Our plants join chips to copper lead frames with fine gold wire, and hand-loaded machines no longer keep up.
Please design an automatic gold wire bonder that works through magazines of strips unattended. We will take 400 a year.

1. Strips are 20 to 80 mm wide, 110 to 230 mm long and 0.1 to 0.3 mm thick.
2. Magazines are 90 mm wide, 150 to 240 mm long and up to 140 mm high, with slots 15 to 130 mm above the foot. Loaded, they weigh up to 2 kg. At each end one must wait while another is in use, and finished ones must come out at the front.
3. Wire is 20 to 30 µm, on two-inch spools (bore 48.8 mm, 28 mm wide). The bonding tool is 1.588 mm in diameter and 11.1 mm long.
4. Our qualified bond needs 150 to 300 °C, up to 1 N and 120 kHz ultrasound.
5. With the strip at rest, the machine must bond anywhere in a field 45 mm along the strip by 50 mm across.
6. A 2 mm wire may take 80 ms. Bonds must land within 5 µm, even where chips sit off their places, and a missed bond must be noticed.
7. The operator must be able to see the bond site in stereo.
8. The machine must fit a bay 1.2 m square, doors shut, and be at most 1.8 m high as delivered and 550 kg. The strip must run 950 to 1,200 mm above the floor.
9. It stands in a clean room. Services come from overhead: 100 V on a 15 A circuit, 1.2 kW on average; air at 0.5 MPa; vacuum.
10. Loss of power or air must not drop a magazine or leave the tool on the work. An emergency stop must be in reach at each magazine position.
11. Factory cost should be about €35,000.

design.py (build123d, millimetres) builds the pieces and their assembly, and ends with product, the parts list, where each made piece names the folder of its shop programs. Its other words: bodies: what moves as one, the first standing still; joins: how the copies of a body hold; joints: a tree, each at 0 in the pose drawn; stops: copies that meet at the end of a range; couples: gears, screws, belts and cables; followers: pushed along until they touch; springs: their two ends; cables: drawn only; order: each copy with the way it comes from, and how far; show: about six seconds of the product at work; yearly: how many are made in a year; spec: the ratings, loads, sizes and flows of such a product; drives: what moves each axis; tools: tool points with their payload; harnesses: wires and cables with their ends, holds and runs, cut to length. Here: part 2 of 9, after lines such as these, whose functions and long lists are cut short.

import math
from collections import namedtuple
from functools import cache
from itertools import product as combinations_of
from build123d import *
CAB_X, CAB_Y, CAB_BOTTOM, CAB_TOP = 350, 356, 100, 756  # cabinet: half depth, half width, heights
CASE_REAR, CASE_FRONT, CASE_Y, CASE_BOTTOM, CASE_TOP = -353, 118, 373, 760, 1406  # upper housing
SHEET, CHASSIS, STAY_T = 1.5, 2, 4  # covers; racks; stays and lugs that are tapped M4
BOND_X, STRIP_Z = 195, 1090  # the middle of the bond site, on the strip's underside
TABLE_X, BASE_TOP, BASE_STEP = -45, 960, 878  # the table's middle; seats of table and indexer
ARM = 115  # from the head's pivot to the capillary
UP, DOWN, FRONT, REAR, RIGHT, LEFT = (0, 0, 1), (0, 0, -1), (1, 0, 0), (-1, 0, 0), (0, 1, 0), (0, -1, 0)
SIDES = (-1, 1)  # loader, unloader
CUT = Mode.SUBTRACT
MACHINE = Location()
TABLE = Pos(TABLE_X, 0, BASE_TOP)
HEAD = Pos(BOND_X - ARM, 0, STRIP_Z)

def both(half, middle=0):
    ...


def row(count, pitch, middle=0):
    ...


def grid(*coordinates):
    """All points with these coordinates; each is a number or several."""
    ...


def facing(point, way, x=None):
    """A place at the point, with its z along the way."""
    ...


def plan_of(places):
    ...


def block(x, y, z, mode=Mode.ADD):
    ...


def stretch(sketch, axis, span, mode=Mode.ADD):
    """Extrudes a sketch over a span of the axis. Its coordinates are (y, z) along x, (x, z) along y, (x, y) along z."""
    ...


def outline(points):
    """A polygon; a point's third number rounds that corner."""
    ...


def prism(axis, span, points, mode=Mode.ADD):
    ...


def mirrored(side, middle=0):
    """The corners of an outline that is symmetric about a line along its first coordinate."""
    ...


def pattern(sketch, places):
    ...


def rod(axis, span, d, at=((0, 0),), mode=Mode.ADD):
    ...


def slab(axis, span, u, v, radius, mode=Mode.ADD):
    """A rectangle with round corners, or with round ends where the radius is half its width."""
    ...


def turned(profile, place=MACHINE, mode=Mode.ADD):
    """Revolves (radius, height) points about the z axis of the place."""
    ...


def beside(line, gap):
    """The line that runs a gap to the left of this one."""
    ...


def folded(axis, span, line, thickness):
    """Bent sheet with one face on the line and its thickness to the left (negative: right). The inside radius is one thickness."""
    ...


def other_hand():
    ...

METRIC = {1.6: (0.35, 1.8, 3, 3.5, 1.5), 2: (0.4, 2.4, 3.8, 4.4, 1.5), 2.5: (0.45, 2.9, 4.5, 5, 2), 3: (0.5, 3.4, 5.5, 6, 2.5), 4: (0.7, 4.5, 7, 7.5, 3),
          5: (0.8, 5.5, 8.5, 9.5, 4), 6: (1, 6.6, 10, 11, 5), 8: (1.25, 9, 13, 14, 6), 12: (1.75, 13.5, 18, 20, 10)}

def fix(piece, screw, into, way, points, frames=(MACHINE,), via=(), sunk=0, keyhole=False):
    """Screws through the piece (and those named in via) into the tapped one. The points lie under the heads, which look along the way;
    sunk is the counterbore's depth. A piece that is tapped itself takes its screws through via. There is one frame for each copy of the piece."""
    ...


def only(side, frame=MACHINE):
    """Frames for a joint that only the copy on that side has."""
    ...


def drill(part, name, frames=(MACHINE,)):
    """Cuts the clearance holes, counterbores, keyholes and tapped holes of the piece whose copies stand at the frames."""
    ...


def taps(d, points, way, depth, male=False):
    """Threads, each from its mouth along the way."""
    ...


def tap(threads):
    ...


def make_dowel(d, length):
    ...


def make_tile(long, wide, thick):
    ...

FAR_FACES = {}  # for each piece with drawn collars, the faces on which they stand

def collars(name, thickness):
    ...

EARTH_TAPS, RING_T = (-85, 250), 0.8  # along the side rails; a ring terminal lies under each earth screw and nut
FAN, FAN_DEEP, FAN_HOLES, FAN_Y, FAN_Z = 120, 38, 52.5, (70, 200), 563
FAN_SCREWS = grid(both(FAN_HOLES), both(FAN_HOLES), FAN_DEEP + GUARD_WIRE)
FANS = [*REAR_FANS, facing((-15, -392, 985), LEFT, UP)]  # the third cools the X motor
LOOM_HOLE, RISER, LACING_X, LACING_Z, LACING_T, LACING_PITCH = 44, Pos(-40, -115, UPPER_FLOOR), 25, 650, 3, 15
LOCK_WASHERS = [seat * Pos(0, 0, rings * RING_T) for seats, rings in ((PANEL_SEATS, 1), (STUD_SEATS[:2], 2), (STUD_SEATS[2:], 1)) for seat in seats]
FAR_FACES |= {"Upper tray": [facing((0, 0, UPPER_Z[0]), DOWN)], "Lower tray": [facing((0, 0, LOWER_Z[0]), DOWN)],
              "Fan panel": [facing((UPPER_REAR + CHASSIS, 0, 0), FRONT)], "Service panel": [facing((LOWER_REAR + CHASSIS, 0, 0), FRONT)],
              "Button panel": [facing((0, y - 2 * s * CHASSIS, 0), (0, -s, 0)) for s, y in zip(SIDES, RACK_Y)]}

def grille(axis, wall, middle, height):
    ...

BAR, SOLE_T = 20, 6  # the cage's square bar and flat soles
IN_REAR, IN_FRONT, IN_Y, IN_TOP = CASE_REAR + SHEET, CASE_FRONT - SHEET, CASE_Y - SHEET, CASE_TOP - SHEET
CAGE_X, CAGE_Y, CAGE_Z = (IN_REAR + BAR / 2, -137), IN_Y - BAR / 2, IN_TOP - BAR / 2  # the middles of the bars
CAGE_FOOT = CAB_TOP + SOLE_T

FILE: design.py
FEED_BOX_X, FEED_BOX_Y, FEED_BOX_Z = 58, (-160, 135), (1273, 1433)
STUB_END = 162
VENT_SLOT, VENT_PITCH, VENT_TOP = (35, 3.5), (40, 8), 1366
BULGE_X, BULGE_Y, BULGE_CREASE, BULGE_BOTTOM = -113, 458, 1319, {-1: 859, 1: 1023}
SKIRT_X, SKIRT_TOP, COVER_LIP = 105, 817, 128
SLOT_Z = (1236, 1284)  # the front is open here for the length guide
HOOD_X, HOOD_LINE = (65, 147), [(-BULGE_Y, 1195), (-563, 1195), (-615, 1145), (-615, 1061)]
HOOD_Y, HOOD_BOTTOM = HOOD_LINE[-1]
PUSHER_WAY, PUSHER_HOLE = facing((92, -BULGE_Y, 1165), LEFT), 12  # under the hood
GUARD_FRONT, GUARD_TOP, ACRYLIC_T = 219, 1148, 3
REAR_BOX_X, REAR_BOX_Y, REAR_BOX_Z = -402, 151, (953, 1125)
STAY_X, STAY_Z = -9, 1133
ROOF_HOLE, HOSE_EXIT, CORD_EXIT = 26, (-100, -245), (-105, 232)  # the supply lines leave upward
MONITOR_WAY = Pos(-225, 95, CASE_TOP)
COVER_SCREW_X, REAR_BOSS = 111, (170, 910)

CAGE_SOLES = [Pos(sum(CAGE_X) / 2, s * IN_Y, CAB_TOP) * Rot(0, 0, 90 - 90 * s) for s in SIDES]
CAGE_CORNERS, CAGE_POSTS = ([Pos(x, s * CAGE_Y, CAGE_FOOT) for s in SIDES] for x in CAGE_X)
CAGE_RAILS = [facing((IN_REAR, s * CAGE_Y, CAGE_Z), FRONT, UP) for s in SIDES]
CAGE_TIES = [facing((x, BAR - IN_Y, CAGE_Z), RIGHT, FRONT) for x in (CAGE_X[0], CAGE_X[1])]
CAGE_STUBS = [facing((IN_FRONT - BAR / 2, s * STUB_END, CAGE_Z), (0, s, 0), FRONT) for s in SIDES]
STAYS = [Pos(STAY_X, 0, 0) * Rot(0, 0, 90 - 90 * s) for s in SIDES]
VALVE_X, VALVE_DEEP, VALVE_PORT, VALVE_BRACKET_T = 80, 32, 21, 3
VALVES = [facing((VALVE_X, s * 391, 1387.4), (0, s, 1), FRONT) for s in SIDES]  # each stacker's hand valve, under a hole in the slope
VALVE_BRACKETS = [Pos(VALVE_X, 0, 0) * Rot(0, 0, 90 - 90 * s) for s in SIDES]
FAR_FACES["Left front cheek"] = [facing((0, 2 * SHEET - BULGE_Y, 0), RIGHT)]
# the housing's earth screws: the piece that is tapped, the place, the way the head looks and the rings under it
BONDS = {"Frame bond": ("Top plate", (-290, -275, CAB_TOP), UP, 2), "Base bond": ("Base", (-300, -160, BASE_TOP), UP, 1),
         "Left bond": ("Cage corner", (CAGE_X[0], BAR - IN_Y, 880), RIGHT, 2), "Right bond": ("Cage corner", (CAGE_X[0], IN_Y - BAR, 880), LEFT, 2),
         "Roof bond": ("Cage tie", (CAGE_X[0], -60, IN_TOP - BAR), DOWN, 1)}
# and a stud inside each of its covers
COVER_STUDS = [*(facing((-265, s * IN_Y, 960), (0, -s, 0)) for s in SIDES), facing((-265, -60, IN_TOP), DOWN), facing((IN_REAR, 250, 880), FRONT)]
STUD_FLANGE, STUD_L = 1, 8
COVER_SEATS = [stud * Pos(0, 0, STUD_FLANGE) for stud in COVER_STUDS]
LOCK_WASHERS += [seat * Pos(0, 0, RING_T) for seat in COVER_SEATS]

for bond, (carrier, seat, way, rings) in BONDS.items():
    fix(bond, "Pan M4x8", carrier, UP, [(0, 0, rings * RING_T)], [facing(seat, way)])
fix("Valve bracket", "Cap M4x10", "Cage rail", LEFT, grid(both(8), IN_Y - BAR - VALVE_BRACKET_T, CAGE_Z - 3), VALVE_BRACKETS)
fix("Stacker valve", "Pan M3x25", "Valve bracket", UP, grid(both(12), 0, -10), VALVES)
fix("Cage sole", "Cap M6x16", "Top plate", UP, grid(both(70), -34, SOLE_T), CAGE_SOLES)
fix("Bulge stay", "Cap M4x10", "Cage rail", LEFT, grid(both(45), IN_Y - BAR - STAY_T, CAGE_Z), STAYS)
for side, hand in zip(SIDES, ("Left", "Right")):
    out, y = (0, side, 0), side * CASE_Y
    fix(f"{hand} cover", "Pan M4x8", "Cage rail", out, grid(CAGE_X, y, CAGE_Z), keyhole=True)
    fix(f"{hand} cover", "Pan M4x8", "Cage corner", out, grid(CAGE_X[0], y, (790, 1092)), keyhole=True)
    fix(f"{hand} bulge", "Pan M4x8", "Bulge stay", out, grid(both(61, STAY_X), side * BULGE_Y, STAY_Z))
    fix(f"{hand} front plate", "Pan M4x8", "Cage rail", FRONT, [(CASE_FRONT, side * CAGE_Y, CAGE_Z)])
    fix(f"{hand} front plate", "Pan M4x8", "Cage stub", FRONT, [(CASE_FRONT, side * (STUB_END + 10), CAGE_Z)])
fix("Right cover", "Pan M4x8", "Cover block", RIGHT, [(COVER_SCREW_X, CASE_Y, 880)], keyhole=True)
fix("Left front cheek", "Pan M3x6", "Left front cheek", LEFT, [(108, -BULGE_Y, 977)], via=["Left bulge"])
fix("Rear cover", "Pan M4x8", "Cage tie", REAR, grid(CASE_REAR, row(3, 340), CAGE_Z + 3), keyhole=True)
fix("Rear cover", "Pan M4x8", "Base", REAR, grid(CASE_REAR, both(REAR_BOSS[0]), REAR_BOSS[1]), keyhole=True)
fix("Top cover", "Pan M4x8", "Cage rail", UP, grid((-292, VALVE_X), both(CAGE_Y), CASE_TOP))
fix("Hood cheek", "Pan M4x8", "Hood lug", REAR, [(HOOD_X[0], -498, 1137)])
fix("Pusher hood", "Pan M4x8", "Hood lug", UP, [(102, -480, HOOD_LINE[0][1])])
fix("Pusher guard", "Pan M4x8", "Guard strip", LEFT, grid(HOOD_X[1] + 8, HOOD_Y + SHEET - ACRYLIC_T, (1074, 1135)))


def square_bar(name, length, places):
    with BuildPart() as p:
        block(both(BAR / 2), both(BAR / 2), (0, length))
        drill(p, name, places)
    return p.part


def make_cover_stud():
    with BuildPart() as p:
        turned([(0, 0), (2.75, 0), (2.75, STUD_FLANGE), (2, STUD_FLANGE), (2, STUD_L - 0.4), (1.6, STUD_L), (0, STUD_L)])
    return p.part


def make_cage_sole():
    with BuildPart() as p:
        block(both((CAGE_X[1] - CAGE_X[0] + BAR) / 2), (-45, 0), (0, SOLE_T))
        drill(p, "Cage sole", CAGE_SOLES)
    return p.part


def make_cage_corner():
    return square_bar("Cage corner", IN_TOP - BAR - CAGE_FOOT, CAGE_CORNERS)


def make_cage_post():
    return make_tile(BAR, BAR, IN_TOP - BAR - CAGE_FOOT)


def make_cage_rail():
    return square_bar("Cage rail", IN_FRONT - IN_REAR, CAGE_RAILS)


def make_cage_tie():
    return square_bar("Cage tie", 2 * (IN_Y - BAR), CAGE_TIES)


def make_cage_stub():
    return square_bar("Cage stub", IN_Y - BAR - STUB_END, CAGE_STUBS)


def make_bulge_stay():
    inner, outer, ledge = IN_Y - BAR - STAY_T, BULGE_Y - SHEET - STAY_T, STAY_Z + 20
    with BuildPart() as p:
        folded("x", both(55), [(inner, IN_TOP - 1), (inner, ledge), (outer, ledge), (outer, STAY_Z - 10)], STAY_T)
        block(both(70), (outer, outer + STAY_T), both(10, STAY_Z))
        drill(p, "Bulge stay", STAYS)
    return p.part


def vents(axis, span, middle, top, columns, rows, short_rows=0):
    """A field of staggered slots; the first short_rows keep only three each."""
    places = [(u, top - k * VENT_PITCH[1]) for k in range(rows) for u in row(columns - k % 2, VENT_PITCH[0], middle)[:3 if k < short_rows else None]]
    with BuildSketch() as s:
        SlotOverall(*VENT_SLOT)
    stretch(pattern(s.sketch, places), axis, (min(span) - 1, max(span) + 1), CUT)


def side_cover(part, name, side):
    skin, sill, lintel = (side * IN_Y, side * CASE_Y), BULGE_BOTTOM[side] + SHEET, IN_TOP - BAR
    prism("y", skin, [(CASE_REAR, CASE_BOTTOM), (SKIRT_X - 1, CASE_BOTTOM), (SKIRT_X - 1, SKIRT_TOP + 1), (COVER_LIP, SKIRT_TOP + 1), (COVER_LIP, sill), (BULGE_X + 8, sill),
                      (BULGE_X + 8, lintel), (IN_FRONT, lintel), (IN_FRONT, CASE_TOP), (CASE_REAR, CASE_TOP)])
    block(both(32, VALVE_X), skin, (lintel, CASE_TOP - 7), CUT)
    drill(part, name)
    vents("y", skin, -226, VENT_TOP, 5, 25)


def make_left_cover():
    with BuildPart() as p:
        side_cover(p, "Left cover", -1)
    return p.part


def make_right_cover():
    with BuildPart() as p:
        side_cover(p, "Right cover", 1)
        vents("y", (IN_Y, CASE_Y), -10, 998, 5, 25)
    return p.part


def bulge_line(side):
    """The outside of a bulge, drawn for the right hand."""
    return [(CASE_Y, BULGE_BOTTOM[side]), (BULGE_Y, BULGE_BOTTOM[side]), (BULGE_Y, BULGE_CREASE), (CASE_Y + 1.1, CASE_TOP - 1)]


def bulge_inside(side):
    start, corner, crease, end = beside(bulge_line(side), SHEET)
    return [start, (*corner, SHEET), (*crease, SHEET), (CASE_Y, end[1])]


def bulge(side):
    folded("x", (BULGE_X, CASE_FRONT), bulge_line(side), SHEET)
    with Locations(VALVES[1]):
        Cylinder(18, 10, mode=CUT)


def make_valve_bracket():
    wall, (_, y, z) = IN_Y - BAR, (VALVES[1] * Pos(0, 0, -VALVE_DEEP)).position
    with BuildPart() as p:
        folded("x", both(15), [(wall, IN_TOP - 2), (wall, z + y - wall), (y + 12, z - 12)], -VALVE_BRACKET_T)
        drill(p, "Valve bracket", VALVE_BRACKETS[1:])
    return p.part


def make_stacker_valve():
    with BuildPart() as p:
        slab("z", (-VALVE_DEEP, -10), both(VALVE_PORT + 6), both(9), 3)
        rod("y", both(11), 11, grid(both(VALVE_PORT), -VALVE_DEEP + 10))
        drill(p, "Stacker valve", VALVES[1:])
    return p.part


def make_valve_knob():
    with BuildPart() as p:
        rod("z", (-10, -1), 18)
        slab("z", (-1, 5), both(2.5), both(9), 2.5)
    return p.part


def make_left_bulge():
    with BuildPart() as p:
        bulge(-1)
        other_hand()
        rod("y", (-BULGE_Y, SHEET - BULGE_Y), PUSHER_HOLE, [(PUSHER_WAY.position.X, PUSHER_WAY.position.Z)], CUT)
        drill(p, "Left bulge")
        vents("y", (-BULGE_Y, SHEET - BULGE_Y), -6, 1112, 5, 31, short_rows=5)
    return p.part


def make_right_bulge():
    with BuildPart() as p:
        bulge(1)
        block((CASE_FRONT, COVER_LIP), (BULGE_Y - SHEET, BULGE_Y), (BULGE_BOTTOM[1] + 4, SLOT_Z[0]))
        drill(p, "Right bulge")
    return p.part


def make_left_rear_cheek():
    with BuildPart() as p:
        prism("x", (BULGE_X, BULGE_X + SHEET), bulge_inside(-1))
        other_hand()
    return p.part


def make_right_rear_cheek():
    with BuildPart() as p:
        prism("x", (BULGE_X, BULGE_X + SHEET), bulge_inside(1))
    return p.part


def front_cheek(side):
    prism("x", (IN_FRONT, CASE_FRONT), [*bulge_inside(side)[:2], (BULGE_Y - SHEET, SLOT_Z[0]), (414, SLOT_Z[0]), (414, 1177), (CASE_Y, 1177)])
    prism("x", (IN_FRONT, CASE_FRONT), [(382, 1072, 2), (415, 1090), (415, 1114), (382, 1114)], CUT)


def make_left_front_cheek():
    wall, tab = BULGE_Y - SHEET, (962, 992)
    with BuildPart() as p:
        front_cheek(-1)
        block((IN_FRONT, CASE_FRONT), (wall - 4, wall), (tab[0] - 2, tab[1] + 2), CUT)
        folded("z", tab, [(CASE_FRONT, wall - 6), (CASE_FRONT, wall), (100, wall)], SHEET)
        other_hand()
        collars("Left front cheek", SHEET)
        drill(p, "Left front cheek")
    return p.part


def make_right_front_cheek():
    with BuildPart() as p:
        front_cheek(1)
    return p.part


def front_plate(inner):
    edge = BULGE_Y - SHEET - 0.5
    prism("x", (IN_FRONT, CASE_FRONT), [(inner, 1299), (223, 1299), (223, SLOT_Z[1]), (edge, SLOT_Z[1]), (edge, BULGE_CREASE - 1), (IN_Y, IN_TOP), (inner, IN_TOP)])


def make_left_front_plate():
    with BuildPart() as p:
        front_plate(1 - FEED_BOX_Y[0])
        other_hand()
        drill(p, "Left front plate")
    return p.part


def make_right_front_plate():
    with BuildPart() as p:
        front_plate(1 + FEED_BOX_Y[1])
        drill(p, "Right front plate")
    return p.part


def make_rear_cover():
    skin = (CASE_REAR, IN_REAR)
    with BuildPart() as p:
        block(skin, both(IN_Y), (CASE_BOTTOM, IN_TOP))
        slab("x", skin, both(REAR_BOX_Y - 10), (REAR_BOX_Z[0] + 10, REAR_BOX_Z[1] - 10), 5, CUT)
        drill(p, "Rear cover")
        for y in both(261):
            vents("x", skin, y, VENT_TOP, 4, 25)
        vents("x", skin, 0, VENT_TOP, 6, 11)
    return p.part


def make_rear_box():
    (low, high), bend = REAR_BOX_Z, 2 * SHEET
    with BuildPart() as p:
        folded("y", both(REAR_BOX_Y - bend), [(CASE_REAR, high), (REAR_BOX_X, high), (REAR_BOX_X, low), (CASE_REAR, low)], SHEET)
        folded("z", (low + bend, high - bend), [(CASE_REAR, REAR_BOX_Y), (REAR_BOX_X, REAR_BOX_Y), (REAR_BOX_X, -REAR_BOX_Y), (CASE_REAR, -REAR_BOX_Y)], SHEET)
        for z in ((low, low + SHEET), (high - SHEET, high)):
            block((REAR_BOX_X + bend + 1, CASE_REAR), both(REAR_BOX_Y), z)  # the flanges close the corners
    return p.part


def make_rear_strip():
    return make_tile(258, 16, 1)


def make_top_cover():
    with BuildPart() as p:
        block((CASE_REAR, CASE_FRONT), both(IN_Y), (IN_TOP, CASE_TOP))
        block((FEED_BOX_X - 3, CASE_FRONT), (FEED_BOX_Y[0] - 1, FEED_BOX_Y[1] + 1), (IN_TOP, CASE_TOP), CUT)
        rod("z", (IN_TOP, CASE_TOP), ROOF_HOLE, [HOSE_EXIT, CORD_EXIT], CUT)
        rod("z", (IN_TOP, CASE_TOP), LOOM_HOLE, plan_of([MONITOR_WAY]), CUT)
        drill(p, "Top cover")
    return p.part


def make_pusher_hood():
    with BuildPart() as p:
        folded("x", HOOD_X, HOOD_LINE, SHEET)
        drill(p, "Pusher hood")
    return p.part


def make_hood_cheek():
    start, *corners, end = beside(HOOD_LINE, SHEET)
    with BuildPart() as p:
        prism("x", (HOOD_X[0], HOOD_X[0] + SHEET), [start, *((*c, SHEET) for c in corners), end, (-BULGE_Y, HOOD_BOTTOM)])
        drill(p, "Hood cheek")
    return p.part


def make_hood_lug():
    x, z = HOOD_X[0] + SHEET, HOOD_LINE[0][1] - SHEET
    with BuildPart() as p:
        folded("y", (-510, -BULGE_Y), [(112, z), (x, z), (x, 1122)], STAY_T)
        drill(p, "Hood lug")
    return p.part


def make_guard_strip():
    with BuildPart() as p:
        block(both(15, HOOD_X[1]), (HOOD_Y + SHEET, HOOD_Y + SHEET + STAY_T), (1066, 1141))
        drill(p, "Guard strip")
    return p.part


def make_pusher_guard():
    end, inner, bend = HOOD_Y + SHEET - ACRYLIC_T, -560, 2 * ACRYLIC_T
    with BuildPart() as p:
        folded("x", (HOOD_X[1] + 0.5, GUARD_FRONT - bend), [(inner, GUARD_TOP), (end, GUARD_TOP), (end, HOOD_BOTTOM - 1)], ACRYLIC_T)
        folded("z", (HOOD_BOTTOM - 1, GUARD_TOP - bend - 1), [(200, end), (GUARD_FRONT, end), (GUARD_FRONT, inner)], ACRYLIC_T)
        block((200, GUARD_FRONT), (end + bend + 1, inner), (GUARD_TOP - ACRYLIC_T, GUARD_TOP))
        drill(p, "Pusher guard")
    return p.part


# ---------------------------------------------------------------- console
CONSOLE_Y = 165
CONSOLE_SCREWS = [(302, 830), (330, 794)]
CONSOLE_LINE = [(430, 762), (470, 762), (565, 960), (565, 1011), (391, 1058), (382, 1078), (292, 1078)]
CONSOLE_REAR, CONSOLE_TOP = CONSOLE_LINE[-1]


def on_console(start, end):
    """A place on the console's face between two of its corners, with x from the one to the other."""
    along = Vector(end[0] - start[0], 0, end[1] - start[1]).normalized()
    return facing((start[0], 0, start[1]), along.cross(Vector(RIGHT)), along)


PANEL = on_console(CONSOLE_LINE[4], CONSOLE_LINE[3])
BADGE = on_console(CONSOLE_LINE[2], CONSOLE_LINE[1]) * Pos(24, 0, 0)
TRACKBALL = PANEL * Pos(77, 111, 0)
DISPLAY_X, DISPLAY_Y = (44, 112), (-122, 24)
BAY_GUARDS = [Pos(0, s * (CONSOLE_Y + 0.5), 0) for s in SIDES]
CONSOLE_CHEEKS = [Pos(0, s * (CONSOLE_Y - SHEET / 2), 0) for s in SIDES]
FAR_FACES["Console shell"] = [PANEL * facing((0, 0, -SHEET), DOWN), facing((0, 0, CONSOLE_TOP - SHEET), DOWN)]

for side in SIDES:
    fix("Bay guard", "Pan M5x12", "Base", (0, side, 0), [(x, side * (CONSOLE_Y + 1), z) for x, z in CONSOLE_SCREWS], only(side), via=["Console cheek"])
fix("Trackball", "Pan M3x6", "Console shell", UP, grid(both(39), both(30), 3), [TRACKBALL])
fix("Tool plate", "Pan M3x6", "Console shell", UP, grid((306, 360), both(143), CONSOLE_TOP + 3))
fix("Hand rest", "Pan M3x6", "Console shell", UP, grid(373, (75, 135), CONSOLE_TOP + ACRYLIC_T))


def make_console_shell():
    with BuildPart() as p:
        folded("y", both(CONSOLE_Y - SHEET), CONSOLE_LINE, SHEET)
        with Locations(PANEL * Pos(sum(DISPLAY_X) / 2, sum(DISPLAY_Y) / 2, 0)):
            Box(80, 160, 10, mode=CUT)  # for the display's module
        with Locations(TRACKBALL):
            Box(60, 58, 10, mode=CUT)
        slab("z", (CONSOLE_TOP - SHEET, CONSOLE_TOP), (332, 362), (35, 125), 15, CUT)
        collars("Console shell", SHEET)
        drill(p, "Console shell")
    return p.part


def make_console_cheek():
    with BuildPart() as p:
        prism("y", both(SHEET / 2), [(CONSOLE_REAR, CONSOLE_LINE[0][1]), *((*c, 2 * SHEET) for c in CONSOLE_LINE[1:-1]), CONSOLE_LINE[-1]])
        drill(p, "Console cheek", CONSOLE_CHEEKS)
    return p.part


def make_bay_guard():
    with BuildPart() as p:
        prism("y", both(0.5), [(152, 784), (434, 784), (434, 1008, 10), (392, 1055, 10), (261, 1055, 6), (261, 1023, 3), (152, 1023)])
        drill(p, "Bay guard", BAY_GUARDS)
    return p.part


def make_keypad():
    with BuildPart() as p:
        slab("z", (0, 1.5), (12, 170), (-150, 62), 4)
        block(both(38, sum(DISPLAY_X) / 2), both(78, sum(DISPLAY_Y) / 2), (-14, 0))
        block(DISPLAY_X, DISPLAY_Y, (0, 1.5), CUT)
        with BuildSketch(Plane.XY.offset(1.5)):
            with Locations(*grid((27, 123), row(10, 15.5, -49)), *grid(row(7, 16, 75), 48), *grid(156, row(4, 15.5, -105) + row(3, 15.5, -35) + row(3, 15.5, 28)), (142, 28)):
                RectangleRounded(11, 13, 2)
        extrude(amount=1)
    return p.part


def make_display():
    with BuildPart() as p:
        block(DISPLAY_X, DISPLAY_Y, (0, 1.2))
    return p.part


def make_trackball():
    with BuildPart() as p:
        slab("z", (0, 3), both(44), both(35), 3)
        block(both(29), both(28), (-38, 0))
        rod("z", (3, 5), 54)
        with Locations((0, 0, -9)):
            Sphere(25)
        drill(p, "Trackball", [TRACKBALL])
    return p.part


def make_tool_plate():
    with BuildPart() as p:
        slab("z", (CONSOLE_TOP, CONSOLE_TOP + 3), (298, 367), both(150), 4)
        slab("z", (CONSOLE_TOP, CONSOLE_TOP + 3), (332, 362), (35, 125), 15, CUT)
        drill(p, "Tool plate")
    return p.part


def make_hand_rest():
    top, edge = CONSOLE_TOP + ACRYLIC_T, 158
    with BuildPart() as p:
        folded("x", (395, 478), [(edge, 1035), (edge, top), (60, top)], ACRYLIC_T)
        block((368, 395), (60, edge - 8), (CONSOLE_TOP, top))
        with Locations(PANEL):
            Box(400, 400, 100, align=(Align.CENTER, Align.CENTER, Align.MAX), mode=CUT)  # its leg stands on the slope
        drill(p, "Hand rest")
    return p.part


def make_badge():
    with BuildPart() as p:
        with BuildSketch():
            Ellipse(19, 50)
        extrude(amount=2)
    return p.part


# ---------------------------------------------------------------- base and table
WALL, RIB, DECK_WALL, LUG_T = 14, 18, 22, 25
CAST_STOCK, CAST_DRAFT, CAST_R, CAST_FILLET = 4, 1, 12, 3
LENS_Y = -13  # the camera's axis, beside the capillary
X_TRAVEL, Y_TRAVEL, X_MIDDLE = 36, 35, -LENS_Y / 2  # each way; the table's X runs along y
X_RANGE = both(X_TRAVEL, X_MIDDLE)
X_LAG = Pos(0, -X_MIDDLE, 0)  # with the capillary on the bond site, the X slide stands short of its middle
WAY, WAY_LENGTH, WAY_HOLE, WAY_HOLES = 11, 160, 6.5, row(4, 40)  # crossed-roller guide, 4 mm rollers
X_GAUGE, Y_GAUGE = 85, 35
X_SLIDE_TOP, Y_SLIDE_TOP = 36, 65
COIL_REACH, COIL_T, COIL_SIZE = 165, 14, (125, 110)  # from the frame's screws to the middle of its coil
COIL_TAIL = COIL_REACH - 14
MAGNET_T, POLE_PITCH, AIR_GAP = 10, 100, 1
X_MAGNET, Y_MAGNET = (95, 109, MAGNET_T), (95, 82, MAGNET_T)
YOKE_LENGTH, YOKE_T, X_YOKE, Y_YOKE, SPACER_W = 200, 25, 85, 120, 19
SPACER_H = COIL_T + 2 * (AIR_GAP + MAGNET_T)
COIL_RISE = YOKE_T + MAGNET_T + AIR_GAP
BUMPER_D, TABLE_STOP_D, TABLE_STUD = 10, 20, (8, 12)
BASE_LUGS, BASE_NICHES = [*grid((-300, -180), both(205)), (0, 205)], grid(262, both(136))
BASE_REAR, BASE_FRONT, BASE_HALF, STEP_HALF, STEP_X, WING_X, WING_END = -340, 340, 185, 148, 68, (-130, 40), -320
LIFTING_HOLES, SPOT_FACE, NICHE_W = {60: (-240, 850), 50: (190, 810)}, 26, 28
# the fixed ways lie between shoulders, and set screws in one of them preload the rollers
SHOULDER_H, WAY_RELIEF = 10, (135, 2)
WAY_RIB, KEY_HOLE = (6, 3), 8  # the moving ways bear on a land or on ribs; the preloaded way's screws stay open to a key with the slide on
X_SHOULDERS = [((TABLE_X + s * (X_GAUGE + WAY), TABLE_X + s * (X_GAUGE + 2 * WAY)), y) for s, y in ((-1, both(80)), (1, (-80, -34)), (1, (34, 80)))]

X_WAYS = [TABLE * Pos(s * X_GAUGE, 0, 0) * Rot(0, 0, -90 * s) for s in SIDES]
Y_WAYS = [TABLE * Pos(0, s * Y_GAUGE, X_SLIDE_TOP) * Rot(0, 0, 90 - 90 * s) for s in SIDES]
MOVING_WAYS = [X_LAG * way for way in X_WAYS] + Y_WAYS
MOTOR_MIDDLES = [TABLE * Pos(0, -83 - COIL_REACH, X_SLIDE_TOP) * Rot(0, 0, 90), TABLE * Pos(-70 - COIL_REACH, 0, Y_SLIDE_TOP)]
COILS = [X_LAG * middle for middle in MOTOR_MIDDLES]
X_STATOR, Y_STATOR = (c * Pos(0, 0, -COIL_RISE) for c in MOTOR_MIDDLES)
X_YOKES, Y_YOKES = ([s * Pos(0, 0, z) for z in (0, YOKE_T + SPACER_H)] for s in (X_STATOR, Y_STATOR))
SPACERS = [s * Pos(0, y, YOKE_T) for s, half in ((X_STATOR, X_YOKE), (Y_STATOR, Y_YOKE)) for y in both(half - SPACER_W / 2)]
X_MAGNETS, Y_MAGNETS = ([s * Pos(x, y, z) for z, x, y in grid((YOKE_T, YOKE_T + SPACER_H - MAGNET_T), both(POLE_PITCH / 2), across)]
                        for s, across in ((X_STATOR, 0), (Y_STATOR, row(2, Y_MAGNET[1] + 1))))
READ_HEADS = [TABLE * Pos(X_GAUGE + 3, 0, 0), TABLE * Pos(0, 58, X_SLIDE_TOP) * Rot(0, 0, 90)]
READ_FOOT = (9, 25)
SCALES = [h * facing((-3, y, 21), FRONT, RIGHT) for h, y in zip(READ_HEADS, (-X_MIDDLE, 0))]
TABLE_STOPS = [TABLE * Pos(0, 0, z) for z in (-2, X_SLIDE_TOP - 2)]
WAY_TAPS = taps(5, grid(WAY_HOLES, -WAY_HOLE, WAY), DOWN, WAY)
BUMPER_STUD, TABLE_STOP_STUD = (taps(d, [(0, 0, 0)], DOWN, length, male=True) for d, length in ((4, 6), TABLE_STUD))
STATOR_TOP = 2 * YOKE_T + SPACER_H
# 0.7 T on two legs of 85 mm gives 24 N/A
COIL_TURNS, COIL_AMPS, COIL_PEAK_AMPS, FORCE_PER_AMP = 200, 3.4, 15, 24
LEAD_BRACKETS, LEAD_TIE = [c * Pos(COIL_REACH, 0, COIL_T) for c in COILS], (COIL_TAIL - COIL_REACH, 0, 34)
# dowels are pressed half their length into the lower piece, and slip into the upper one
STAND_DOWEL, HEAD_DOWEL, DOWEL_PLAY = (10, 20), (4, 16), 0.02
STAND_DOWELS = [Pos(BOND_X + x, 0, BASE_STEP) for x in (-80, 125)]
HEAD_DOWELS = [TABLE * Pos(80, y, Y_SLIDE_TOP) for y in both(45)]

fix("Base", "Cap M12x40", "Top plate", UP, [(x, y, CAB_TOP + LUG_T) for x, y in BASE_LUGS + BASE_NICHES])
fix("Fixed way", "Cap M4x16", "Base", UP, grid(WAY_HOLES, WAY_HOLE, WAY - 4.2), [*X_WAYS, None, None], sunk=4.2)
fix("Fixed way", "Cap M4x16", "X slide", UP, grid(WAY_HOLES, WAY_HOLE, WAY - 4.2), [None, None, *Y_WAYS], sunk=4.2)
fix("X preload", "Set M3x4", "Base", FRONT, grid(X_GAUGE + WAY + 4, (*both(42), *both(70)), WAY / 2), [TABLE], sunk=7)
fix("Y preload", "Set M3x4", "X slide", RIGHT, grid((*both(42), *both(70)), Y_GAUGE + WAY + 4, X_SLIDE_TOP + WAY / 2), [TABLE], sunk=3)
fix("X slide", "Cap M5x20", "Moving way", UP, grid(both(X_GAUGE - WAY_HOLE), WAY_HOLES, WAY + 12), [X_LAG * TABLE], sunk=X_SLIDE_TOP - WAY - 12)
fix("Y slide", "Cap M5x20", "Moving way", UP, grid(WAY_HOLES, both(Y_GAUGE - WAY_HOLE), Y_SLIDE_TOP - 6), [TABLE], sunk=6)
for side, slide, coil, bracket in zip(SIDES, ("X slide", "Y slide"), COILS, LEAD_BRACKETS):
    fix("Coil frame", "Cap M5x25", slide, UP, grid(COIL_REACH, both(42), COIL_T), only(side, coil))
    fix("Lead bracket", "Cap M5x25", slide, UP, [(0, 0, SHEET)], only(side, bracket), via=["Coil frame"])
for yoke, stator, half in (("X yoke", X_STATOR, X_YOKE), ("Y yoke", Y_STATOR, Y_YOKE)):
    fix(yoke, "Cap M8x100", "Base", UP, grid((-40, 80), both(half - SPACER_W / 2), STATOR_TOP), [None, stator], via=["Yoke spacer"])
fix("Fan bracket", "Cap M4x10", "X yoke", UP, grid((-50, 10), -335, BASE_TOP + STATOR_TOP + STAY_T))
fix("Fan guard", "Pan M4x45", "Fan bracket", UP, FAN_SCREWS, [None, None, FANS[2]])


def bumper_holes(bumpers, frame, d=4):
    """Tapped holes for the bumpers' studs."""
    with Locations(*(frame.inverse() * b for b in bumpers)):
        Cylinder(d / 2, 2 * d, align=(Align.CENTER, Align.CENTER, Align.MAX), mode=CUT)


def dowel_holes(dowels, size, frame, through=0):
    """Blind holes under the dowels' places, or slip holes through a foot of this thickness."""
    (d, length), places = size, [frame.inverse() * dowel for dowel in dowels]
    seat = places[0].position.Z
    rod("z", (seat, seat + (through or -length / 2 - 3)), d + DOWEL_PLAY * bool(through), plan_of(places), CUT)


def dowels_at(places, size):
    return [place * Pos(0, 0, -size[1] / 2) * make_dowel(*size) for place in places]


def drafted(top, outline_on_top, mode=Mode.ADD, rounded=False):
    """A part of the casting, or a hollow in it, that widens down to the parting under the base."""
    high = top - CAB_TOP + CAST_STOCK
    with BuildSketch() as s:
        add(outline(outline_on_top))
        offset(amount=high * math.tan(math.radians(CAST_DRAFT)), kind=Kind.INTERSECTION)
    with BuildPart(mode=Mode.PRIVATE) as p:
        extrude(Pos(0, 0, top - high) * s.sketch, amount=high, taper=CAST_DRAFT)
        if rounded:
            fillet(p.edges().group_by(Axis.Z)[-1], CAST_R / 2)
    add(p.part, mode=mode)


def corners(x, y, radius):
    (x0, x1), (y0, y1) = sorted(x), sorted(y)
    return [(x0, y0, radius), (x1, y0, radius), (x1, y1, radius), (x0, y1, radius)]


def inside_corners(part):
    normals = {}
    for face in part.faces():
        for edge in face.edges():
            normals.setdefault(edge, []).append(face.normal_at(edge @ 0.5))
    return [edge for edge, (a, b) in normals.items() if a.dot(b) < 0.99 and part.is_inside(edge @ 0.5 + (a - b).normalized() * 0.3)]


def on_casting(at, way):
    """A place on a side of the base, given on the plumb line from the deck's edge."""
    lean = math.tan(math.radians(CAST_DRAFT))
    return facing(Vector(at) + Vector(way) * lean * (BASE_TOP + CAST_STOCK - at[2]), Vector(way) + Vector(UP) * lean, Vector(UP) - Vector(way) * lean)


PEDESTAL = ((BASE_REAR + 2, Y_STATOR.position.X + YOKE_LENGTH / 2), both(Y_YOKE + 4))
CONSOLE_PAD = (CONSOLE_SCREWS[0][0] - 8, CONSOLE_SCREWS[1][0] + 8)
# the cored hollows, each with the height of its roof
BASE_HOLLOWS = [(seat - DECK_WALL, x, (s * RIB / 2, s * half)) for s in SIDES for seat, x, half in (
    (BASE_TOP, (BASE_REAR + WALL, -152), BASE_HALF - WALL), (BASE_TOP, (RIB - 152, WING_X[1] - WALL), BASE_HALF - WALL),
    (BASE_TOP, (0, STEP_X - WALL), STEP_HALF - 10), (BASE_STEP, (STEP_X - WALL + RIB, 216), STEP_HALF - WALL), (BASE_STEP, (216 + RIB, BASE_FRONT - WALL), 108))]
BASE_HOLLOWS += [(BASE_TOP - DECK_WALL, (WING_X[0] + WALL, WING_X[1] - WALL), (WING_END + WALL, WALL - BASE_HALF - RIB))]
PEDESTAL_HOLLOWS = [(Y_STATOR.position.Z - DECK_WALL, (BASE_REAR + 22, PEDESTAL[0][1] - WALL), (s * 17, s * 98)) for s in SIDES]

def base_casting(hollows=BASE_HOLLOWS + PEDESTAL_HOLLOWS):
    """A ribbed box, open below: table deck, a wing for the X motor, a pedestal for the Y motor and a step for the indexer."""
    (wing_rear, wing_front), r = WING_X, CAST_R
    side = [(wing_front, STEP_HALF + 4, 10), (STEP_X, STEP_HALF + 4, 6)]
    with BuildPart() as p:
        drafted(BASE_TOP + CAST_STOCK, [(BASE_REAR, -BASE_HALF, r), (wing_rear, -BASE_HALF, r), (wing_rear, WING_END, r), (wing_front, WING_END, r),
                                        *((x, -y, radius) for x, y, radius in side), *side[::-1], (wing_front, BASE_HALF, r), (BASE_REAR, BASE_HALF, r)])
        drafted(BASE_STEP + CAST_STOCK, corners((wing_front, BASE_FRONT), both(STEP_HALF), r))
        drafted(Y_STATOR.position.Z + CAST_STOCK, corners((PEDESTAL[0][0], PEDESTAL[0][1] + CAST_STOCK), both(PEDESTAL[1][1] + CAST_STOCK), 6))
        for x, y in X_SHOULDERS:
            drafted(BASE_TOP + SHOULDER_H + CAST_STOCK, corners(both(WAY / 2 + CAST_STOCK, sum(x) / 2), (y[0] - CAST_STOCK, y[1] + CAST_STOCK), CAST_STOCK))
        for x, y in BASE_LUGS:
            drafted(CAB_TOP + LUG_T + CAST_STOCK, corners(both(20, x), both(26, y - math.copysign(8, y)), 8))
        drafted(CONSOLE_SCREWS[0][1] + 12, corners(CONSOLE_PAD, both(CONSOLE_Y - SHEET + CAST_STOCK), CAST_STOCK))
        for y in both(REAR_BOSS[0]):
            drafted(REAR_BOSS[1] + 12, corners((IN_REAR - CAST_STOCK, BASE_REAR + 10), both(12, y), CAST_STOCK))
        fillet(inside_corners(p.part), CAST_FILLET)
        for top, x, y in hollows:
            drafted(top, corners(x, y, r), CUT, rounded=True)
    return p.part


def make_base():
    casting, all_over = base_casting(), both(CAB_Y + 20)
    with BuildPart() as p:
        add(casting)
        block(all_over, all_over, (CAB_TOP - CAST_STOCK, CAB_TOP), CUT)
        with BuildSketch(Plane.XY.offset(BASE_TOP)):
            Rectangle(2 * all_over[1], 2 * all_over[1])
            for x, y in (*X_SHOULDERS, ((all_over[0], PEDESTAL[0][1]), PEDESTAL[1])):
                with Locations((sum(x) / 2, sum(y) / 2)):
                    Rectangle(abs(x[1] - x[0]), y[1] - y[0], mode=CUT)
        extrude(amount=50, mode=CUT)
        for x, seat in ((all_over[0], Y_STATOR.position.Z), (PEDESTAL[0][1], BASE_TOP + SHOULDER_H), (STEP_X + CAST_R, BASE_STEP)):
            block((x, all_over[1]), all_over, (seat, seat + 2 * CAST_STOCK), CUT)
        slab("z", (BASE_TOP - WAY_RELIEF[1], BASE_TOP), both(X_GAUGE, TABLE_X), both(WAY_RELIEF[0]), 10, CUT)  # clears the moving ways
        block((all_over[0], IN_REAR), all_over, (CAB_TOP, BASE_TOP), CUT)
        for s in SIDES:
            block((CONSOLE_PAD[0] - 10, all_over[1]), (s * (CONSOLE_Y - SHEET), s * BASE_HALF), (CAB_TOP, BASE_STEP), CUT)
        rod("z", (CAB_TOP + LUG_T, CAB_TOP + LUG_T + CAST_STOCK), SPOT_FACE, BASE_LUGS, CUT)
        for x, y in BASE_NICHES:
            slab("z", (CAB_TOP + LUG_T, BASE_STEP), both(NICHE_W / 2, x), both(2 * NICHE_W, y + math.copysign(1.5 * NICHE_W, y)), NICHE_W / 2, CUT)
        for d, at in LIFTING_HOLES.items():
            rod("y", both(BASE_HALF + 5), d, [at], CUT)
        bumper_holes(TABLE_STOPS[:1], MACHINE, TABLE_STUD[0])
        dowel_holes(STAND_DOWELS, STAND_DOWEL, MACHINE)
        drill(p, "Base")
    return p.part


def roller_track(span, half, mode):
    prism("x", span, [(half, WAY / 2), (0, WAY / 2 + half), (-half, WAY / 2), (0, WAY / 2 - half)], mode)


def make_fixed_way():
    with BuildPart() as p:
        block(both(WAY_LENGTH / 2), (0.25, WAY), (0, WAY))
        roller_track(both(60), 2.8, Mode.ADD)  # the caged rollers
        drill(p, "Fixed way", X_WAYS[:1])
    return p.part


def make_moving_way():
    with BuildPart() as p:
        block(both(WAY_LENGTH / 2), (-WAY, -0.25), (0, WAY))
        roller_track(both(WAY_LENGTH / 2), 2.83, CUT)
        tap(WAY_TAPS)
    return p.part


def make_x_slide():
    length, land = (-98, 83), WAY - WAY_RIB[1]
    with BuildPart() as p:
        block(both(X_GAUGE), length, (WAY + 1, X_SLIDE_TOP))
        block(both(X_GAUGE - 0.5), length, (WAY, WAY + 1))
        block(both(X_GAUGE - WAY), length, (land, WAY))
        block(both(X_GAUGE), both(Y_GAUGE), (X_SLIDE_TOP - 2, X_SLIDE_TOP), CUT)
        for y in both(Y_GAUGE + WAY + 3.5):
            block(both(73), both(3.5, y), (X_SLIDE_TOP, X_SLIDE_TOP + SHOULDER_H))
        slab("z", (land, WAY + 9), both(TABLE_STOP_D / 2 + 1), both(X_TRAVEL + TABLE_STOP_D / 2, -X_MIDDLE), TABLE_STOP_D / 2 + 1, CUT)  # its ends meet the stop
        for x in both(42):
            slab("z", (land, X_SLIDE_TOP), both(24, x), both(26), 8, CUT)
        bumper_holes(TABLE_STOPS[1:], TABLE, TABLE_STUD[0])
        drill(p, "X slide", [TABLE])
    return p.part


def make_y_slide():
    under = X_SLIDE_TOP + WAY
    with BuildPart() as p:
        block((-85, 110), both(55), (under + 1, Y_SLIDE_TOP))
        block((-85, 110), both(Y_GAUGE - 0.5), (under, under + 1))
        for s in SIDES:
            block((-85, 110), (s * (Y_GAUGE - WAY), s * (Y_GAUGE - WAY - WAY_RIB[0])), (under - WAY_RIB[1], under))
        rod("z", (under, Y_SLIDE_TOP), KEY_HOLE, grid(WAY_HOLES, Y_GAUGE + WAY_HOLE), CUT)
        slab("z", (under, under + 9), both(Y_TRAVEL + TABLE_STOP_D / 2), both(TABLE_STOP_D / 2 + 1), TABLE_STOP_D / 2 + 1, CUT)  # its ends meet the stop
        dowel_holes(HEAD_DOWELS, HEAD_DOWEL, TABLE)
        drill(p, "Y slide", [TABLE])
    return p.part


def make_coil_frame():
    """Of glass laminate, in which the magnets raise no eddy currents."""
    with BuildPart() as p:
        prism("z", (0, COIL_T), [(-72, -63, 8), (80, -63), (100, -50, 10), (COIL_REACH + 15, -50), (COIL_REACH + 15, 50), (100, 50, 10), (80, 63), (-72, 63, 8)])
        slab("z", (2, COIL_T), both(COIL_SIZE[0] / 2 + 0.2), both(COIL_SIZE[1] / 2 + 0.2), 30, CUT)
        slab("z", (COIL_T - 3, COIL_T), (0, COIL_TAIL + 6), both(3), 3, CUT)
        for y in (*row(3, 12, -24), *row(3, 12, 24)):
            slab("z", (0, COIL_T), (85, 145), both(3, y), 3, CUT)  # lighten the moving mass
        drill(p, "Coil frame", COILS)
    return p.part


def make_table_coil():
    with BuildPart() as p:
        with BuildSketch():
            RectangleRounded(*COIL_SIZE, 30)
            offset(amount=-25, mode=CUT)
        extrude(amount=COIL_T - 2)
        block((COIL_SIZE[0] / 2, COIL_TAIL + 2), both(2), (COIL_T - 4, COIL_T - 2))  # its two ends, led to the frame's root
    return p.part


def make_lead_bracket():
    """The coil's cable is tied to its waist, so that it does not flex at the solder."""
    x, _, z = LEAD_TIE
    with BuildPart() as p:
        folded("y", both(7), [(x + 2.7, z + 7), (x + 2.7, 0), (8, 0)], SHEET)
        for s in SIDES:
            block((x, 0), (s * 4, s * 7), both(2, z), CUT)
        drill(p, "Lead bracket", LEAD_BRACKETS[:1])
    return p.part


def motor_yoke(name, half, places):
    with BuildPart() as p:
        block(both(YOKE_LENGTH / 2), both(half), (0, YOKE_T))
        rod("z", (0, YOKE_T), 8, grid((-70, 50), both(half - SPACER_W / 2)), CUT)  # M8 for jacking screws, which let the upper yoke down against the magnets' pull
        drill(p, name, places)
    return p.part


def make_x_yoke():
    return motor_yoke("X yoke", X_YOKE, X_YOKES[1:])


def make_y_yoke():
    return motor_yoke("Y yoke", Y_YOKE, Y_YOKES[1:])


def make_yoke_spacer():
    with BuildPart() as p:
        block(both(YOKE_LENGTH / 2), both(SPACER_W / 2), (0, SPACER_H))
        drill(p, "Yoke spacer", SPACERS[:1])
    return p.part


def make_read_head():
    with BuildPart() as p:
        block((0, READ_FOOT[1]), both(16), (12, 28))
        block(READ_FOOT, both(16), (0, 12))
        block(READ_FOOT, both(28), (0, 4))
        drill(p, "Read head", READ_HEADS[:1])
    return p.part


fix("Read head", "Cap M3x10", "Base", UP, grid(sum(READ_FOOT) / 2, both(23), 4), [READ_HEADS[0], None])
fix("Read head", "Cap M3x10", "X slide", UP, grid(sum(READ_FOOT) / 2, both(23), 4), [None, READ_HEADS[1]])


@cache
def make_bumper(high, d=BUMPER_D, stud=(4, 6)):
    with BuildPart() as p:
        rod("z", (0, high), d)
        rod("z", (-stud[1], 0), stud[0])
    return p.part


def make_fan_bracket():
    (x, y, z), top = FANS[2].position, BASE_TOP + STATOR_TOP + STAY_T
    with BuildPart() as p:
        folded("x", both(FAN / 2 + 2, x), [(-325, top), (y, top), (y, z - FAN / 2 - 2)], STAY_T)
        grille("y", (y, y + STAY_T), x, z)
        drill(p, "Fan bracket")
    return p.part


# ---------------------------------------------------------------- bond head, about its pivot
HEAD_FOOT = BASE_TOP + Y_SLIDE_TOP - STRIP_Z
HEAD_REAR, HEAD_TOP, HEAD_IN, HEAD_OUT, LID_T = -115, 45, 22, 34, 8
LEAF, LEAF_HOLE, LEAF_PLATE_T = (32, 10, 0.3), 11, 2
SEAT = -LEAF[2] / 2  # the leaves cross on the pivot
HORN_Z, HORN_SLIT, NODE_X, STACK_X = 9.8, 0.4, 45, 28.5  # the stack's middle lies on the next node behind the flange
PIEZO_D, PIEZO_BORE, PIEZO_PITCH, ELECTRODE_T, ELECTRODE_TAB, BACK_MASS_L = 10, 5, 1.5, 0.2, 7, 3
CAPILLARY_D, CAPILLARY_L, TIP_Z = 1.588, 11.1, 0.5  # bond tool 1.588 x 11.1
HORN_FLANGE, HORN_TIP, HORN_SCREWS, TOOL_BORE, TOOL_SCREW = both(3, NODE_X), (ARM - 5, 1.8), both(9.5), 1.6, (ARM + 2.4, 2)
HORN_R, FLANGE_R, FLANGE_HALF, HORN_END = 4.5, 13, 2, ARM + 4.5
HORN_BACK, HORN_COLLAR = [(PIEZO_D / 2, STACK_X), (PIEZO_D / 2, HORN_FLANGE[0]), (FLANGE_R, HORN_FLANGE[0])], 5.3
HORN_NOSE = [(2.4, HORN_END), (2.4, HORN_TIP[0] - 2), (HORN_R, 60), (HORN_R, HORN_FLANGE[1]), (FLANGE_R, HORN_FLANGE[1])]
ROCKER_TOP, ROCKER_TAIL, Z_COIL_AT, Z_COIL_SIZE = 23, -134, (-70, -5), (50, 44)
ROCKER_REAR, ROCKER_THROAT = -37, 14
CLAMP_Z, JAW_T, INSULATOR_T, CLAMP_TOP = (26, 30), 0.5, 0.5, 31  # the clamp is insulated from the head, so that a test current shows whether a bond has stuck
CLAMP_FOOT, CLAMP_LEDGE, JAW_Z, LEVER_BACK = ROCKER_TOP + INSULATOR_T, CLAMP_Z[0] - 0.5, sum(CLAMP_Z) / 2, -5
CLAMP_SCREWS, CLAMP_BUSH_D = grid(11, both(6)), 3.4
# The lever hangs on a leaf, with no play and nothing that rubs. A spring shuts the jaws with 1 N, as its screw sets it; the actuator opens them.
CLAMP_LEAF, CLAMP_LEAF_FREE, CLAMP_LEAF_SEAT, CLAMP_LEAF_HOLES = (19, 4, 0.3), 3, -10, (*both(3.5), *both(7.5))
CLAMP_PIVOT = (70, CLAMP_LEAF_SEAT - CLAMP_LEAF[2] / 2)
JAW_SPRING, JAW_SPRING_X, JAW_SPRING_Y = {"wire": 0.25, "outer": 2.2, "active_coils": 8, "free_length": 7, "fitted_length": 5}, 36, -2.5
RETRACT_SPRING, RETRACT_X, SPRING_SEAT = {"wire": 0.7, "outer": 9.6, "active_coils": 9, "free_length": 40, "fitted_length": 26}, -30, (10, 2)
Z_SCALE_R, Z_SCALE_W, Z_SCALE_AT, Z_SCALE_ARC = 33, 7, 19.5, 24  # its lines point at the pivot; in mid swing its middle is under the read head's
LENS_Z, OPTICS_SIDE, OPTICS_REAR, LIGHT_PATH = 69, -3, -70, 14
LID_TOP = HEAD_TOP + LID_T
ELECTRODE_AT, ELECTRODE_Z, ELECTRODE_LEAD = (94, 14), 6, 23

LEAVES = [*(HEAD * Pos(0, y, SEAT) for y in both(28.5)), *(HEAD * facing((SEAT, y, 0), FRONT, UP) for y in both(16.5))]
LEAF_PLATES = [leaf * Pos(x, 0, LEAF[2]) for x in both(LEAF_HOLE) for leaf in LEAVES]  # four on the housing, four on the rocker
Z_YOKES = [HEAD * facing((Z_COIL_AT[0], s * HEAD_IN, Z_COIL_AT[1]), (0, -s, 0), FRONT) for s in SIDES]
Z_MAGNETS = [yoke * Pos(0, y, 12) for yoke in Z_YOKES for y in both(13)]
PIEZO_RINGS = [HEAD * facing((STACK_X - k * PIEZO_PITCH, 0, HORN_Z), REAR, LEFT) for k in range(4)]
PIEZO_ELECTRODES = [r * Pos(0, 0, PIEZO_PITCH - ELECTRODE_T) * Rot(0, 0, turn) for r, turn in zip(PIEZO_RINGS, both(30))]  # live, earth
BACK_MASS = HEAD * facing((STACK_X - 4 * PIEZO_PITCH, 0, HORN_Z), REAR)
JAWS = [HEAD * facing((ARM, 0, JAW_Z), way, FRONT) for way in (RIGHT, LEFT)]
CLAMP_LEAF_AT, ACTUATOR = HEAD * facing((CLAMP_PIVOT[0], CLAMP_LEAF_SEAT, JAW_Z), LEFT, FRONT), HEAD * Pos(30, LEVER_BACK, JAW_Z)
JAW_SPRING_AT, RETRACT_AT = HEAD * facing((JAW_SPRING_X, JAW_SPRING_Y, JAW_Z), RIGHT), HEAD * Pos(RETRACT_X, 0, ROCKER_TOP - SPRING_SEAT[1])
Z_SCALE = HEAD * Rot(0, Z_SCALE_AT, 0) * facing((0, 11, 0), RIGHT, REAR)
Z_READER_TAPS = taps(2.5, grid(-32, HEAD_IN, (4, 16)), LEFT, 6)
HEAD_SWING, DOWN_STOP_H, UP_STOP_H = (-0.5, 4.5), 23.5, 17.5  # the lower stop lies 0.5 beyond the heater's face, so the work takes the bond force
DOWN_STOP, UP_STOP = HEAD * facing((-50, 0, HEAD_TOP), DOWN), HEAD * Pos(-82, 0, HEAD_FOOT + 10)  # the coil's blade meets them
HAZE_JET = (ARM - 38, LID_TOP + 4.5)

fix("Head housing", "Cap M5x20", "Y slide", UP, grid((-85, -25), both(45), HEAD_FOOT + 10), [HEAD])
fix("Leaf plate", "Cap M3x8", "Head housing", UP, [(0, 0, LEAF_PLATE_T)], LEAF_PLATES[:4] + [None] * 4)
fix("Leaf plate", "Cap M3x8", "Rocker", UP, [(0, 0, LEAF_PLATE_T)], [None] * 4 + LEAF_PLATES[4:])
fix("Z yoke", "Cap M4x20", "Z yoke", DOWN, grid(both(15), 0, HEAD_IN - HEAD_OUT), Z_YOKES, via=["Head housing"])
fix("Z read head", "Cap M2.5x16", "Z read head", RIGHT, grid(-32, HEAD_OUT, (4, 16)), [HEAD], via=["Head housing"])
fix("Horn", "Cap M2.5x16", "Horn", UP, grid(NODE_X, HORN_SCREWS, ROCKER_TOP), [HEAD], via=["Rocker"])
fix("Back mass", "Cap M4x16", "Horn", UP, [(0, 0, BACK_MASS_L)], [BACK_MASS])
fix("Capillary", "Cap M1.6x4", "Horn", RIGHT, [(*TOOL_SCREW, HORN_Z)], [HEAD])
fix("Clamp body", "Cap M2.5x16", "Rocker", UP, [(*at, CLAMP_TOP + INSULATOR_T) for at in CLAMP_SCREWS], [HEAD])
for seat, holes in (("Clamp body", CLAMP_LEAF_HOLES[::2]), ("Clamp lever", CLAMP_LEAF_HOLES[1::2])):
    fix(f"{seat} leaf", "Cap M1.6x3", seat, UP, grid(holes, 0, CLAMP_LEAF[2]), [CLAMP_LEAF_AT])
fix("Jaw spring", "Set M3x3", "Clamp body", UP, [(0, 0, JAW_SPRING["fitted_length"] + 3)], [JAW_SPRING_AT])
fix("Head lid", "Cap M4x12", "Head housing", UP, grid((-108, -30), both(28), LID_TOP - 4.2), [HEAD], sunk=4.2)
fix("Optics body", "Cap M4x12", "Head lid", UP, grid((-62, -42), both(15.5, LENS_Y), LID_TOP + 6), [HEAD])
fix("Objective", "Set M3x4", "Optics body", LEFT, [(ARM, LENS_Y - 10, LID_TOP + 5)], [HEAD], sunk=1)
fix("Camera", "Set M3x4", "Optics body", UP, [(-62, LENS_Y, LENS_Z + 11)], [HEAD], sunk=2)
fix("Tensioner", "Cap M2.5x12", "Optics body", RIGHT, grid(both(6.5, ARM), OPTICS_SIDE + 8, LENS_Z + 9), [HEAD])
fix("Electrode holder", "Cap M2.5x12", "Optics body", RIGHT, grid(both(4, ELECTRODE_AT[0]), OPTICS_SIDE + 7, LID_TOP + 5), [HEAD], sunk=14)


def make_head_housing():
    floor = HEAD_FOOT + 10
    with BuildPart() as p:
        prism("y", both(HEAD_OUT), [(HEAD_REAR, HEAD_FOOT), (SEAT, HEAD_FOOT), (SEAT, -6), (-6, -6), (-6, SEAT), (-22, SEAT), (-22, HEAD_TOP), (HEAD_REAR, HEAD_TOP)])
        prism("z", (HEAD_FOOT, floor), mirrored([(HEAD_REAR, 51), (-15, 51), (-15, HEAD_OUT, 11), (-1, HEAD_OUT)]))
        slab("z", (floor, HEAD_TOP), (HEAD_REAR - 20, -11), both(HEAD_IN), 11, CUT)
        block((-22, 0), both(HEAD_IN), (-6, HEAD_TOP), CUT)
        bumper_holes([UP_STOP], HEAD)
        dowel_holes(HEAD_DOWELS, HEAD_DOWEL, HEAD, floor - HEAD_FOOT)
        drill(p, "Head housing", [HEAD])
    return p.part


def make_head_lid():
    with BuildPart() as p:
        block((HEAD_REAR, -22), both(HEAD_OUT), (HEAD_TOP, LID_TOP))
        bumper_holes([DOWN_STOP], HEAD)
        rod("z", (HEAD_TOP, HEAD_TOP + SPRING_SEAT[1]), SPRING_SEAT[0], [(RETRACT_X, 0)], CUT)
        drill(p, "Head lid", [HEAD])
    return p.part


def make_rocker():
    (x, z), (long, high) = Z_COIL_AT, Z_COIL_SIZE
    rim = x - long / 2 - 4
    tail = mirrored([(rim, 2.5, 6), (ROCKER_TAIL, 2.5)], z)  # the coil's cable is tied to it, so that it does not flex at the solder
    with BuildPart() as p:
        prism("y", both(11), [(ROCKER_REAR, -2), (6, -2), (6, -5.8), (16, -5.8), (16, 17), (52, 17), (52, ROCKER_TOP), (ROCKER_REAR, ROCKER_TOP)])
        block((6, 16), both(HEAD_OUT), (-5.8, SEAT))  # seats of the level leaves
        block((-9, SEAT), both(HEAD_IN - 0.5), (6, 16))  # seats of the upright leaves
        slab("z", (-5.8, 17), (ROCKER_THROAT, STACK_X), both(9), 5.5, CUT)  # clears the head of the transducer's bolt
        for s in SIDES:
            block(both(4, NODE_X), (s * 7, s * 13), (HORN_Z + FLANGE_HALF, ROCKER_TOP))  # pads for the horn's flanges
        prism("y", both(3), [(-20, -2), (ROCKER_REAR, ROCKER_TOP), (-43, ROCKER_TOP - 2), (rim, ROCKER_TOP - 2, 16), *tail, (rim, z - high / 2 - 4, 16),
                             (x + long / 2 + 2, z - high / 2 - 4, 10), (-30, -2, 6)])
        slab("y", both(3), both(long / 2 + 0.05, x), both(high / 2 + 0.05, z), 14, CUT)
        rod("z", (ROCKER_TOP - SPRING_SEAT[1], ROCKER_TOP), SPRING_SEAT[0], [(RETRACT_X, 0)], CUT)
        drill(p, "Rocker", [HEAD])
    return p.part


def make_pivot_leaf():
    with BuildPart() as p:
        block(both(LEAF[0] / 2), both(LEAF[1] / 2), (0, LEAF[2]))
        rod("z", (0, LEAF[2]), METRIC[3][1], grid(both(LEAF_HOLE), 0), CUT)
    return p.part


def make_leaf_plate():
    with BuildPart() as p:
        block(both(LEAF[1] / 2), both(LEAF[1] / 2), (0, LEAF_PLATE_T))
        rod("z", (0, LEAF_PLATE_T), METRIC[3][1], mode=CUT)
    return p.part
